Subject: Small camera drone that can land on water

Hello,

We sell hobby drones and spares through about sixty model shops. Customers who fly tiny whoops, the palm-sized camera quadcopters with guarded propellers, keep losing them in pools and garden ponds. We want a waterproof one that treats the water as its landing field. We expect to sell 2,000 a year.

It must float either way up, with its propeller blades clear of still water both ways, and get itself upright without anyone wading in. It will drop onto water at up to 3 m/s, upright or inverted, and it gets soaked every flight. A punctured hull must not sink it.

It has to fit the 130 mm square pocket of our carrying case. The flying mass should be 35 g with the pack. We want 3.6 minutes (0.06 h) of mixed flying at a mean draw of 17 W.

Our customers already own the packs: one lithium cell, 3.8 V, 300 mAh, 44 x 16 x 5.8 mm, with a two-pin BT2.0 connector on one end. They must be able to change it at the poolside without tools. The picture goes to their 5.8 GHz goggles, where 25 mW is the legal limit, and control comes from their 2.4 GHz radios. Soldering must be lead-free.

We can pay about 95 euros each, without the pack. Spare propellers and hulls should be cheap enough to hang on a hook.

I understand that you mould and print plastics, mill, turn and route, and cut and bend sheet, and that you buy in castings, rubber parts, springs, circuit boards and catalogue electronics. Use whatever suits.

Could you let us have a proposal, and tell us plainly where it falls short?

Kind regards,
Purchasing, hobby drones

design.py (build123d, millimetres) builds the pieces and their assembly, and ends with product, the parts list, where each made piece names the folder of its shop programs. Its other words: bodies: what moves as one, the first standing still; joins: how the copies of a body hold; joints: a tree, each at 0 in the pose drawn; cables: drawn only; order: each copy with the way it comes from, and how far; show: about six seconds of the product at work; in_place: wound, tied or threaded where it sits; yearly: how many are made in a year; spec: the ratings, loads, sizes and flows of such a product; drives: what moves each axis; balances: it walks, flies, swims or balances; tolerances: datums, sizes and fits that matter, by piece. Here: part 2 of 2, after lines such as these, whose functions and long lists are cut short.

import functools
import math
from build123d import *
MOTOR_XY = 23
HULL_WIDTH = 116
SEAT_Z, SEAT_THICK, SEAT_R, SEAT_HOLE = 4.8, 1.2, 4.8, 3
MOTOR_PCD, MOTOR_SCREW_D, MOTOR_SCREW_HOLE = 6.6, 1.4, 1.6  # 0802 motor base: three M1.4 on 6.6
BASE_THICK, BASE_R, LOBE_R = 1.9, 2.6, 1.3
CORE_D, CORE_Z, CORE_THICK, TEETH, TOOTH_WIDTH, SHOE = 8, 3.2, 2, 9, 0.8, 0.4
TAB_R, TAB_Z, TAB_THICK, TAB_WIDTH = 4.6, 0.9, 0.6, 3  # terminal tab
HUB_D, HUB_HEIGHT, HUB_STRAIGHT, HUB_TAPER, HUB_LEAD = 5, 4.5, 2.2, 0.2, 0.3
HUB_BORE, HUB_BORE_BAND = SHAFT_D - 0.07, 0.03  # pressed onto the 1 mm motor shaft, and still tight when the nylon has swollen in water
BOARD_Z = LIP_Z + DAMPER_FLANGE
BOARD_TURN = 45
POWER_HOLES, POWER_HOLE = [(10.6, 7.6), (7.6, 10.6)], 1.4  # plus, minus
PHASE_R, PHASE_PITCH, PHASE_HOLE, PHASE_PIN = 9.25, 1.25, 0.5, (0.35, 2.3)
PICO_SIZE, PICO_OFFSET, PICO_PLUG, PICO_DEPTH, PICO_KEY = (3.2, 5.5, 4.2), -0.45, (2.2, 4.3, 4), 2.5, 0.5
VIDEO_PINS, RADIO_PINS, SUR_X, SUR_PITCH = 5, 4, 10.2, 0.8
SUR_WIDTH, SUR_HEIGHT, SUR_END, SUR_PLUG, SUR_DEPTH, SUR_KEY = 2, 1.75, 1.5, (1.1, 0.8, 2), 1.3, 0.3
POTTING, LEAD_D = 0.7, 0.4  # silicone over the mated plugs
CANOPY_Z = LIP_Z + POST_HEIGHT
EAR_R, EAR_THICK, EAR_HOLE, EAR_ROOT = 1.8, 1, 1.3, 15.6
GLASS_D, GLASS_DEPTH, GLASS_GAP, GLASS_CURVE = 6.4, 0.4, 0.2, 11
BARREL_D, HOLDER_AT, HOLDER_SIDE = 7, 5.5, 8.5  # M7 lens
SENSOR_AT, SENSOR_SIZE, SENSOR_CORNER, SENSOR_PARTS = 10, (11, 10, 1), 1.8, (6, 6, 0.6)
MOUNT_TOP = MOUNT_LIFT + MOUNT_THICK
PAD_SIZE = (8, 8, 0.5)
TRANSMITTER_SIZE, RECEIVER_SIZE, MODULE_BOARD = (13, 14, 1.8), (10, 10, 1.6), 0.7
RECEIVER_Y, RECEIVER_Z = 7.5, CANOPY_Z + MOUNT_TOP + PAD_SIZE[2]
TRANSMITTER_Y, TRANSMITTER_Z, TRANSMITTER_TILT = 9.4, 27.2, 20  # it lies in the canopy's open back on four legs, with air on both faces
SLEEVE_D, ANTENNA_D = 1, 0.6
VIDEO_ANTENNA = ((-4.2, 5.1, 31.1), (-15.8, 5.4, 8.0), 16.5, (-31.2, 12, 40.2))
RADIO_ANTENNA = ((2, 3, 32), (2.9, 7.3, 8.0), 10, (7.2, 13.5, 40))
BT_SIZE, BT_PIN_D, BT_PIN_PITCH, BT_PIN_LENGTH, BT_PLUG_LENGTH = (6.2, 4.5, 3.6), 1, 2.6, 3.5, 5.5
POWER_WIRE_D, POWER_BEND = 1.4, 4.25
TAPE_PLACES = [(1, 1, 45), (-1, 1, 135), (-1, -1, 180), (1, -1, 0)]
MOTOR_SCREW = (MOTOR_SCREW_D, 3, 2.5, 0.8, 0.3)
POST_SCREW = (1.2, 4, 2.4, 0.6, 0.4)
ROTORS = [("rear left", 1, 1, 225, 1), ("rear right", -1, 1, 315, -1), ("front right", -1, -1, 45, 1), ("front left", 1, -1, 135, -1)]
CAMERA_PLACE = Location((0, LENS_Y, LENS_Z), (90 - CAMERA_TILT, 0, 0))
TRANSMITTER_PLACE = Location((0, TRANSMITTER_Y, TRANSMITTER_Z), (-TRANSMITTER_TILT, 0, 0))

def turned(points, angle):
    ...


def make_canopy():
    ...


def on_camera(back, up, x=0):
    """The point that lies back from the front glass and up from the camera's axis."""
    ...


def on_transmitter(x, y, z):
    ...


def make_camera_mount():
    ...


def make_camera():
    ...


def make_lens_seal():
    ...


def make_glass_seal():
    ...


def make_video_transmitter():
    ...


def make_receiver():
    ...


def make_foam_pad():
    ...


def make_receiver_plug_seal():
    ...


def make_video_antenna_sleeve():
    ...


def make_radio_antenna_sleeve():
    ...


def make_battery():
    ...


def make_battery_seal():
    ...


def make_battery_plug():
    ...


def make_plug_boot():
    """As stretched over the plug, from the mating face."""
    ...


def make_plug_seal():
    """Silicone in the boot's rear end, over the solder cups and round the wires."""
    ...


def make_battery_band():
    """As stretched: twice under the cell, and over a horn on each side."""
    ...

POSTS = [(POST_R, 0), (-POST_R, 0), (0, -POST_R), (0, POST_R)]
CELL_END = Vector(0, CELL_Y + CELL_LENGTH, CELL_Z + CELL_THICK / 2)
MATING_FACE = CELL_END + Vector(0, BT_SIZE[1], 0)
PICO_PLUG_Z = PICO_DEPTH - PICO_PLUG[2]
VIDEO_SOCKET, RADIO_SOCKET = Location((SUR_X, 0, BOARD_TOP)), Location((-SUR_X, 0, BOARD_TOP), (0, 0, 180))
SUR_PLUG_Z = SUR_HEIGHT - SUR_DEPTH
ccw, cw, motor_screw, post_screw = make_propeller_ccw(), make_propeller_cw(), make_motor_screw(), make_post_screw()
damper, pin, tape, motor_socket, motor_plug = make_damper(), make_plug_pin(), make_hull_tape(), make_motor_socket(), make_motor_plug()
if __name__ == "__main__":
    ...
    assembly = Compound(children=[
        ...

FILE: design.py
        RADIO_SOCKET * make_receiver_plug_seal(),  # Receiver plug seal-1
        Location((0, 0, CANOPY_Z)) * make_camera_mount(),  # Camera mount-1
        Location((0, RECEIVER_Y, RECEIVER_Z - PAD_SIZE[2])) * make_foam_pad(),  # Foam pad-1
        TRANSMITTER_PLACE * make_video_transmitter(),  # Video transmitter-1
        Location((0, RECEIVER_Y, RECEIVER_Z)) * make_receiver(),  # Receiver-1
        CAMERA_PLACE * make_camera(),  # Camera-1
        CAMERA_PLACE * Location((0, 0, -HOLDER_AT)) * make_lens_seal(),  # Lens seal-1
        CAMERA_PLACE * Location((0, 0, -GLASS_DEPTH)) * make_glass_seal(),  # Glass seal-1
        Location((0, 0, CANOPY_Z)) * make_canopy(),  # Canopy-1
        *[Location((x, y, CANOPY_Z + (EAR_THICK if x else MOUNT_TOP))) * post_screw for x, y in POSTS],  # Post screw
        Location(Plane(VIDEO_ANTENNA[0], z_dir=VIDEO_ANTENNA[1])) * make_video_antenna_sleeve(),  # Video antenna sleeve-1
        Location(Plane(RADIO_ANTENNA[0], z_dir=RADIO_ANTENNA[1])) * make_radio_antenna_sleeve(),  # Radio antenna sleeve-1
        Location(CELL_END) * make_battery(),  # Battery-1
        Location(CELL_END) * make_battery_seal(),  # Battery seal-1
        Location(MATING_FACE) * make_battery_plug(),  # Battery plug-1
        *[Location(MATING_FACE + Vector(side * BT_PIN_PITCH / 2, 0, 0)) * pin for side in (1, -1)],  # Plug pin
        Location(MATING_FACE) * make_plug_boot(),  # Plug boot-1
        Location(MATING_FACE + Vector(0, BT_PLUG_LENGTH, 0)) * make_plug_seal(),  # Plug seal-1
        Location((0, 0, 0)) * make_battery_band(),  # Battery band-1
        *[Location((sx * MOTOR_XY, sy * MOTOR_XY, 0), (0, 0, turn)) * tape for sx, sy, turn in TAPE_PLACES],  # Hull tape
    ])


def wire(d, colour, *stations):
    return {"d": d, "finish": f"{colour} rubber", "through": [["frame", [round(v, 2) for v in at], [round(v, 3) for v in Vector(way).normalized()]] for at, way in stations]}


def on_board(hole, z):
    return Vector(*turned([hole], BOARD_TURN)[0], z)


def motor_wires(sx, sy):
    """Three phase wires beside the inner strut, under the duct wall and up into their plug."""
    out, across = Vector(sx, sy, 0).normalized(), Vector(sx, -sy, 0).normalized()
    at = lambda r, side, z: out * r + across * side + Vector(0, 0, z)
    motor_r, plug_r, wires = MOTOR_XY * math.sqrt(2), PHASE_R + PICO_OFFSET, []
    for k in (-1, 0, 1):
        side = 1.9 + 0.7 * k
        wires.append(wire(0.6, "black", (at(motor_r - TAB_R + 0.6, k, SEAT_Z + TAB_Z + TAB_THICK + 0.2), -out), (at(22.6, side, SEAT_Z + 2.5), UP * 0.2 - out),
                          (at(14.6, side, 9), UP * 0.15 - out), (at(11, 0.7 + k, 9.9), UP * 0.5 - out - across * 0.3),
                          (at(plug_r, k * PHASE_PITCH, BOARD_Z - PICO_SIZE[2] + PICO_PLUG_Z), UP)))
    return wires


def battery_wire(side, hole, colour):
    """It loops up from the plug and lies between the walls of the two rear ducts."""
    start = MATING_FACE + Vector(side * BT_PIN_PITCH / 2, BT_PLUG_LENGTH, 0)
    bend, end = POWER_BEND, on_board(hole, BOARD_Z)
    loop = [(start + UP * bend + (-UP * bend).rotate(Axis.X, a), BACK.rotate(Axis.X, a)) for a in range(0, 181, 45)]
    rise = [(end + BACK * bend + (-UP * bend).rotate(Axis.X, -a), (-BACK).rotate(Axis.X, -a)) for a in range(0, 91, 45)]
    return wire(POWER_WIRE_D, colour, *loop, *rise)


def from_plug(socket, pins, k):
    """A wire's way out of a plug and its potting."""
    start = socket.position + Vector(0, (k - (pins - 1) / 2) * SUR_PITCH, SUR_PLUG_Z + SUR_PLUG[2])
    return (start, UP), (start + UP * POTTING, UP)


def video_wire(k, colour):
    """From the five-pin plug, between two legs, onto the transmitter's underside."""
    y = 6.2 + 0.8 * k
    return wire(LEAD_D, colour, *from_plug(VIDEO_SOCKET, VIDEO_PINS, k), (Vector(7.5 + 0.05 * k, 3.7 + 0.9 * k, 25), (-0.5, 1, 0.1)), (Vector(5.6, y, 25.7), (-1, 0.1, 0.2)),
                (on_transmitter(3.4, y - TRANSMITTER_Y, 0), (-0.5, 0, 1)))


def camera_wire(k, colour):
    """Camera and transmitter come wired as a set."""
    x = -0.6 - 0.8 * k
    return wire(LEAD_D, colour, (on_camera(SENSOR_AT + SENSOR_SIZE[2] + SENSOR_PARTS[2], 2.6, x), CAMERA_BACK + UP * 0.5), (Vector(x, 2.2, 31.1), BACK),
                (on_transmitter(x, 0.7 - TRANSMITTER_SIZE[1] / 2, MODULE_BOARD), (0, 1, -1.2)))


def radio_wire(k, colour):
    """From the four-pin plug, between two legs, onto the receiver's edge."""
    y = 6.3 + 0.9 * k
    return wire(LEAD_D, colour, *from_plug(RADIO_SOCKET, RADIO_PINS, k), (Vector(-7.6 - 0.2 * k, 4 + k, 25), (0.5, 1, 0)),
                (Vector(0.7 - RECEIVER_SIZE[0] / 2, y, RECEIVER_Z + MODULE_BOARD + 0.2), (1, 0, -0.4)))


def antenna(spec, tip_way, *inside):
    foot, along, length, tip = Vector(spec[0]), Vector(spec[1]).normalized(), spec[2], Vector(spec[3])
    return wire(ANTENNA_D, "white", *inside, (foot, along), (foot + along * length, along), (tip, tip_way))


UP, BACK = Vector(0, 0, 1), Vector(0, 1, 0)
MOTOR = "0802 brushless outrunner motor 19500KV 3.7 V 13 W, sensorless, with bronze bushes"
PLUG = "BT2.0 plug, 2 pins, 9 A, 15 A peak"
SEALANT = "neutral-cure silicone sealant, one bead"
copies = lambda name, *numbers: [f"{name}-{n}" for n in numbers]
propeller_of = lambda k: f"Propeller {'CCW' if ROTORS[k][4] > 0 else 'CW'}-{k // 2 + 1}"
motor_of = lambda k: [f"Motor stator-{k + 1}", f"Motor winding-{k + 1}", *copies("Motor bush", 2 * k + 1, 2 * k + 2), f"Motor rotor-{k + 1}"]
male = lambda s, hand: [{"male": True, "d": s[0], "pitch": hand * s[4], "from": [0, 0, 0], "to": [0, 0, -s[1]]}]
spin = lambda *turns: {f"{name} rotor": 360 * hand * n for (name, *_, hand), n in zip(ROTORS, turns)}
unit = lambda v: [round(c, 4) for c in Vector(v).normalized()]
CAMERA_BACK = on_camera(1, 0) - on_camera(0, 0)
CONNECTORS = [(f"{name} socket-{n}", f"{name} plug-{n}") for name, count in (("Motor", 4), ("Camera", 1), ("Receiver", 1)) for n in range(1, count + 1)]

product = {
    "name": "Waterproof foam-hull tiny whoop quadcopter drone, floating on water",
    "yearly": 2000,
    "pieces": {
        "Frame": {"folder": "frame", "material": "PP", "finish": "#d9e0e2 plastic"},
        # Rigid closed-cell polystyrene foam, 150 kg/m3: with every chamber flooded, the craft still floats
        "Hull": {"folder": "hull", "material": "foam", "finish": "#f4f5f8 foam"},
        "Hull floor": {"folder": "hull_floor", "material": "foam", "finish": "#f4f5f8 foam"},
        "Canopy": {"folder": "canopy", "material": "PC", "finish": "#eceaea plastic"},
        "Camera mount": {"folder": "camera_mount", "material": "PC", "finish": "white plastic"},
        "Propeller CCW": {"folder": "propeller_ccw", "material": "PA6", "finish": "clear"},
        "Propeller CW": {"folder": "propeller_cw", "material": "PA6", "finish": "clear"},
        "Flight board": {"folder": "flight_board", "material": "FR4", "finish": "black plastic"},
        "Fuse": {"bought": "surface-mount fuse 10 A, fast-acting, 6.1 x 2.7 x 2.7, opens within 5 s at 20 A", "material": "ceramic", "finish": "white plastic", "grams": 0.1},
        "Motor stator": {"bought": MOTOR, "material": "aluminium and electrical steel", "finish": "#4a4448 paint", "grams": 0.6,
                         "threads": [{"male": False, "d": MOTOR_SCREW_D, "pitch": MOTOR_SCREW[4], "from": [x, y, 0], "to": [x, y, BASE_THICK]}
                                     for k in range(3) for x, y in turned([(MOTOR_PCD / 2, 0)], 60 + 120 * k)]},
        "Motor winding": {"bought": MOTOR, "material": "copper", "finish": "copper", "grams": 0.3},
        "Motor bush": {"bought": MOTOR, "material": "sintered bronze", "finish": "bronze", "grams": 0.03},
        "Motor rotor": {"bought": MOTOR, "material": "stainless steel", "finish": "#4a4448 paint", "grams": 0.95},  # a coated steel bell with magnets on a stainless shaft
        "Motor screw": {"bought": "pan head screw M1.4x3, cross recess, A2, thread lock", "material": "stainless steel 304", "finish": "stainless steel", "grams": 0.06, "threads": male(MOTOR_SCREW, 1)},
        "Post screw": {"bought": "thread-forming screw for plastics 1.2x4, cross recess, A2", "material": "stainless steel 304", "finish": "stainless steel", "grams": 0.06, "threads": male(POST_SCREW, -1)},
        "Damper": {"bought": "silicone damping grommet 4.2 x 3.9", "material": "silicone", "finish": "white rubber", "grams": 0.03},
        "Camera": {"bought": "FPV nano camera 5 V 0.5 W, 1/4 inch sensor, M7 lens", "material": "plastic and glass", "finish": "black plastic", "grams": 1.45},  # its board is varnished with silicone
        "Lens seal": {"bought": "UV-curing glue, one bead", "material": "resin", "finish": "clear", "grams": 0.01},
        "Glass seal": {"bought": "UV-curing glue, one fine bead", "material": "resin", "finish": "clear", "grams": 0.001},
        # The motor plugs are packed with silicone grease and stay free to pull; a stopped motor has no voltage between its pins
        "Motor socket": {"bought": "Molex PicoBlade socket 53047-0310, 3 pins", "material": "PA6", "finish": "#e8e2cf plastic", "grams": 0.08},
        "Motor plug": {"bought": "Molex PicoBlade plug 51021-0300, 3 pins, crimped on the motor's leads", "material": "PA6", "finish": "white plastic", "grams": 0.05},
        "Camera socket": {"bought": "JST SUR socket BM05B-SURS-TF, 5 pins, 0.5 A", "material": "PA6", "finish": "#e8e2cf plastic", "grams": 0.06},
        "Camera plug": {"bought": "JST SUR plug 05SUR-32S, 5 pins, 0.5 A", "material": "PA6", "finish": "white plastic", "grams": 0.04},
        "Camera plug seal": {"bought": SEALANT, "material": "silicone", "finish": "clear", "grams": 0.05},
        "Receiver socket": {"bought": "JST SUR socket BM04B-SURS-TF, 4 pins, 0.5 A", "material": "PA6", "finish": "#e8e2cf plastic", "grams": 0.05},
        "Receiver plug": {"bought": "JST SUR plug 04SUR-32S, 4 pins, 0.5 A", "material": "PA6", "finish": "white plastic", "grams": 0.03},
        "Receiver plug seal": {"bought": SEALANT, "material": "silicone", "finish": "clear", "grams": 0.04},
        # The processor turns the transmitter down to its pit mode, about 0.45 W, while the motors are disarmed
        "Video transmitter": {"bought": "5.8 GHz video transmitter module 25 mW with pit mode, 5 V 0.8 W, silicone coated", "material": "FR4", "finish": "#1f4a35 plastic", "grams": 0.9},
        "Receiver": {"bought": "2.4 GHz radio receiver module 5 V 0.2 W, silicone coated", "material": "FR4", "finish": "#22335a plastic", "grams": 0.5},
        "Foam pad": {"bought": "double-sided foam tape 8 x 8 x 0.5", "material": "foam", "finish": "grey foam", "grams": 0.02},
        # the sleeves are shrunk onto the antennas, which stand free in the canopy's open back
        "Video antenna sleeve": {"bought": "heat-shrink sleeve 1 x 16.5", "material": "PVC", "finish": "black plastic", "grams": 0.02},
        "Radio antenna sleeve": {"bought": "heat-shrink sleeve 1 x 10", "material": "PVC", "finish": "black plastic", "grams": 0.01},
        "Battery": {"bought": "LiPo battery 1S 3.8 V 0.3 Ah 75C with BT2.0 socket", "material": "lithium polymer pouch", "finish": "#2b3138 plastic", "grams": 8.5},
        "Battery seal": {"bought": SEALANT, "material": "silicone", "finish": "clear", "grams": 0.1},  # cured onto the cell's terminal end
        "Battery band": {"bought": "silicone rubber band, bore 14, cord 1.5, 60 Shore A", "material": "silicone", "finish": "black rubber", "grams": 0.1},  # stretched by 30%: it presses with about 3.5 N
        "Plug boot": {"bought": "silicone tube 5 x 6, 9.5 long", "material": "silicone", "finish": "clear", "grams": 0.1},
        "Plug seal": {"bought": SEALANT, "material": "silicone", "finish": "clear", "grams": 0.03},
        "Battery plug": {"bought": PLUG, "material": "PA6", "finish": "white plastic", "grams": 0.11},
        "Plug pin": {"bought": PLUG, "material": "brass", "finish": "gold", "grams": 0.12},
        "Hull tape": {"bought": "self-adhesive butyl sealing tape 6 x 19", "material": "rubber", "finish": "#6f6c72 rubber", "grams": 0.04},
    },
    "bodies": {"frame": ["Frame-1"], **{f"{name} rotor": [f"Motor rotor-{k + 1}", propeller_of(k)] for k, (name, *_) in enumerate(ROTORS)}},
    "joins": [
        ["Hull-1", "Frame-1", "press"],
        ["Hull floor-1", "Hull-1", "glue"],  # waterproof, solvent-free epoxy in the rebate and on every wall and bulkhead; each hull is tried for bubbles in warm water
        *[[tape, "Hull-1", "glue"] for tape in copies("Hull tape", 1, 2, 3, 4)],  # they cling to the ducts' lips too
        *[[propeller_of(k), f"Motor rotor-{k + 1}", "press"] for k in range(4)],
        *[[socket, "Flight board-1", "solder"] for socket, _ in CONNECTORS],  # lead-free solder SAC305, here and at every wire
        ["Fuse-1", "Flight board-1", "solder"],
        *[[plug, socket, "press"] for socket, plug in CONNECTORS],  # the plugs are held by their contacts and pull out
        ["Camera plug seal-1", "Flight board-1", "glue"], ["Receiver plug seal-1", "Flight board-1", "glue"],
        ["Foam pad-1", "Camera mount-1", "glue"], ["Receiver-1", "Foam pad-1", "glue"],
        ["Video transmitter-1", "Camera mount-1", "glue"], ["Camera-1", "Camera mount-1", "glue"],  # neutral-cure silicone, good to 180 C
        ["Lens seal-1", "Camera-1", "glue"], ["Glass seal-1", "Camera-1", "glue"],
        ["Battery band-1", "Frame-1", "tie"], ["Battery band-1", "Battery-1", "tie"],
        *[[pin, "Battery-1", "press"] for pin in copies("Plug pin", 1, 2)],  # the pins sit in spring contacts and pull out
        ["Plug boot-1", "Battery plug-1", "press"],
    ],
    "joints": [{"name": f"{name} rotor", "type": "hinge", "on": "frame", "moves": f"{name} rotor", "at": [sx * MOTOR_XY, sy * MOTOR_XY, SEAT_Z + CORE_Z], "axis": [0, 0, 1]}
               for name, sx, sy, *_ in ROTORS],
    # 0.49 mN m an ampere: 2.5 A rated, 3.5 A peak; 50,000 rpm under load
    "drives": [{"joint": f"{name} rotor", "by": [f"Motor stator-{k + 1}", f"Motor rotor-{k + 1}"], "rated": 0.0012, "peak": 0.0017, "speed": 300000}
               for k, (name, *_) in enumerate(ROTORS)],
    "balances": True,
    "tolerances": {f"Propeller {hand}": {"features": [{"at": [HUB_BORE / 2, 0, HUB_HEIGHT / 2], "size": [-HUB_BORE_BAND, HUB_BORE_BAND]}]} for hand in ("CCW", "CW")},
    # Rails: VBAT, 3.8 V from the cell, which gives 22 A; 9 A and 15 A at peak pass the BT2.0 plug and two 22 AWG silicone wires to J1; the plus then passes the 10 A fuse F1.
    #   5 V, 0.5 A from the step-up converter U3: transmitter and camera (J7, one plug), receiver (J8, plug), and the regulator U4.
    #   3.3 V, 0.1 A from the regulator U4, fed by the 5 V rail (by the cell if that trips, by USB on the bench): flight processor U1, gyro U2 and sync comparator U10, all on the board.
    # Motors: each has a 5 A speed controller on VBAT (U5 to U8, six transistors each) and three wires to a plug in J2 to J5; it senses the rotor by the idle phase.
    # Stop: the radio's arming switch, or loss of signal, ends the drive; with the band off, the pack hangs out and is unplugged. There is no switch.
    # Cell: it has no protection circuit; the processor reads its voltage and warns the pilot, in the video and over the radio's telemetry.
    #   It is charged off the craft, and USB feeds only the logic: that socket is dead in use, and is kept oiled.
    "cables": [
        *[w for _, sx, sy, *_ in ROTORS for w in motor_wires(sx, sy)],
        battery_wire(1, POWER_HOLES[0], "red"), battery_wire(-1, POWER_HOLES[1], "black"),
        *[video_wire(k, colour) for k, colour in enumerate(("red", "black", "yellow", "black", "green"))],
        *[camera_wire(k, colour) for k, colour in enumerate(("red", "black", "yellow"))],
        *[radio_wire(k, colour) for k, colour in enumerate(("red", "black", "white", "blue"))],
        antenna(VIDEO_ANTENNA, (-1, 0.1, -0.15), (on_transmitter(-1.2, -5.6, TRANSMITTER_SIZE[2] - 0.8), (-1, 0.1, 0.4))),
        antenna(RADIO_ANTENNA, (0.7, 0.7, 0.1), (Vector(4.3, 8.8, RECEIVER_Z + MODULE_BOARD + 0.3), -BACK),  # a quarter wave, 30 mm, in all
                (Vector(4.1, 4.4, RECEIVER_Z + MODULE_BOARD + 0.5), (-0.3, -1, 0.15)), (Vector(1.8, 1.9, 27), UP), (Vector(1.6, 1.9, 29.8), UP)),
    ],
    "order": [
        {"put": ["Frame-1"]},
        *[{"put": motor_of(k), "from": [0, 0, 1], "travel": 20} for k in range(4)],
        {"put": copies("Motor screw", *range(1, 13)), "from": [0, 0, -1], "travel": 8},
        {"group": "board", "steps": [
            {"put": ["Flight board-1"]},
            {"put": ["Camera socket-1", "Receiver socket-1"], "from": [0, 0, 1], "travel": 6},
            {"put": [*copies("Motor socket", 1, 2, 3, 4), "Fuse-1"], "from": [0, 0, -1], "travel": 6},
            *[{"put": [f"Damper-{k + 1}"], "from": unit((x, y, 0)), "travel": 6} for k, (x, y) in enumerate(POSTS)]]},
        {"put": ["@board"], "from": [0, 0, 1], "travel": 12},  # it comes coated, with the two battery wires already on, in lead-free solder SAC305
        {"put": copies("Motor plug", 1, 2, 3, 4), "from": [0, 0, -1], "travel": 14},  # through the empty battery bay
        {"put": ["Camera mount-1"], "from": [0, 0, 1], "travel": 12},
        {"put": copies("Post screw", 3, 4), "from": [0, 0, 1], "travel": 14},
        *[{"put": [copy], "from": [0, 0, 1], "travel": 14} for copy in ("Foam pad-1", "Receiver-1", "Video transmitter-1")],
        {"group": "camera", "steps": [
            {"put": ["Camera-1"]},
            {"put": ["Lens seal-1"], "in_place": "poured"},
            {"put": ["Glass seal-1"], "in_place": "poured"}]},
        {"put": ["@camera"], "from": unit(on_camera(0, 1) - on_camera(0, 0)), "travel": 14},
        {"put": ["Camera plug-1", "Receiver plug-1"], "from": [0, 0, 1], "travel": 16},
        {"put": ["Camera plug seal-1", "Receiver plug seal-1"], "in_place": "poured"},
        {"put": ["Video antenna sleeve-1"], "from": unit(VIDEO_ANTENNA[1]), "travel": 20},
        {"put": ["Radio antenna sleeve-1"], "from": unit(RADIO_ANTENNA[1]), "travel": 14},
        {"put": ["Canopy-1"], "from": unit(-CAMERA_BACK), "travel": 40},  # it slides back over the lens; nothing is wired to it
        {"put": copies("Post screw", 1, 2), "from": [0, 0, 1], "travel": 20},
        {"group": "hull", "steps": [
            {"put": ["Hull-1"]},
            {"put": ["Hull floor-1"], "from": [0, 0, -1], "travel": 4}]},
        {"put": ["@hull"], "from": [0, 0, -1], "travel": 20},
        {"put": copies("Hull tape", 1, 2, 3, 4), "from": [0, 0, 1], "travel": 10},
        {"put": [propeller_of(k) for k in range(4)], "from": [0, 0, 1], "travel": 12},  # a pin backs each shaft from below, through the hole in its seat
        {"group": "plug", "steps": [
            {"put": ["Battery plug-1", *copies("Plug pin", 1, 2)]},
            {"put": ["Plug boot-1"], "from": [0, -1, 0], "travel": 14},
            {"put": ["Plug seal-1"], "in_place": "poured"}]},
        {"group": "battery", "steps": [  # it is plugged below the hull, on the lead's slack, and then laid in
            {"put": ["Battery-1"]},
            {"put": ["Battery seal-1"], "in_place": "poured"},
            {"put": ["@plug"], "from": [0, 1, 0], "travel": 6}]},
        {"put": ["@battery"], "from": [0, 0, -1], "travel": 12},
        {"put": ["Battery band-1"], "in_place": "wound"},
    ],
    "show": [{"move": spin(1, 1, 1, 1), "seconds": 1}, {"move": spin(6, 6, 6, 6), "seconds": 1.5, "steady": True},
             {"move": spin(11, 11, 9, 9), "seconds": 1.2, "steady": True}, {"move": spin(16, 14, 14, 12), "seconds": 1.2, "steady": True},
             {"move": spin(12, 14, 14, 8), "seconds": 1.3}],
    "spec": {"size": [HULL_WIDTH, HULL_WIDTH, None], "grams": 35, "volts": 3.8, "watts": 17, "run_hours": 0.06, "use": "outdoor, wet"},
}
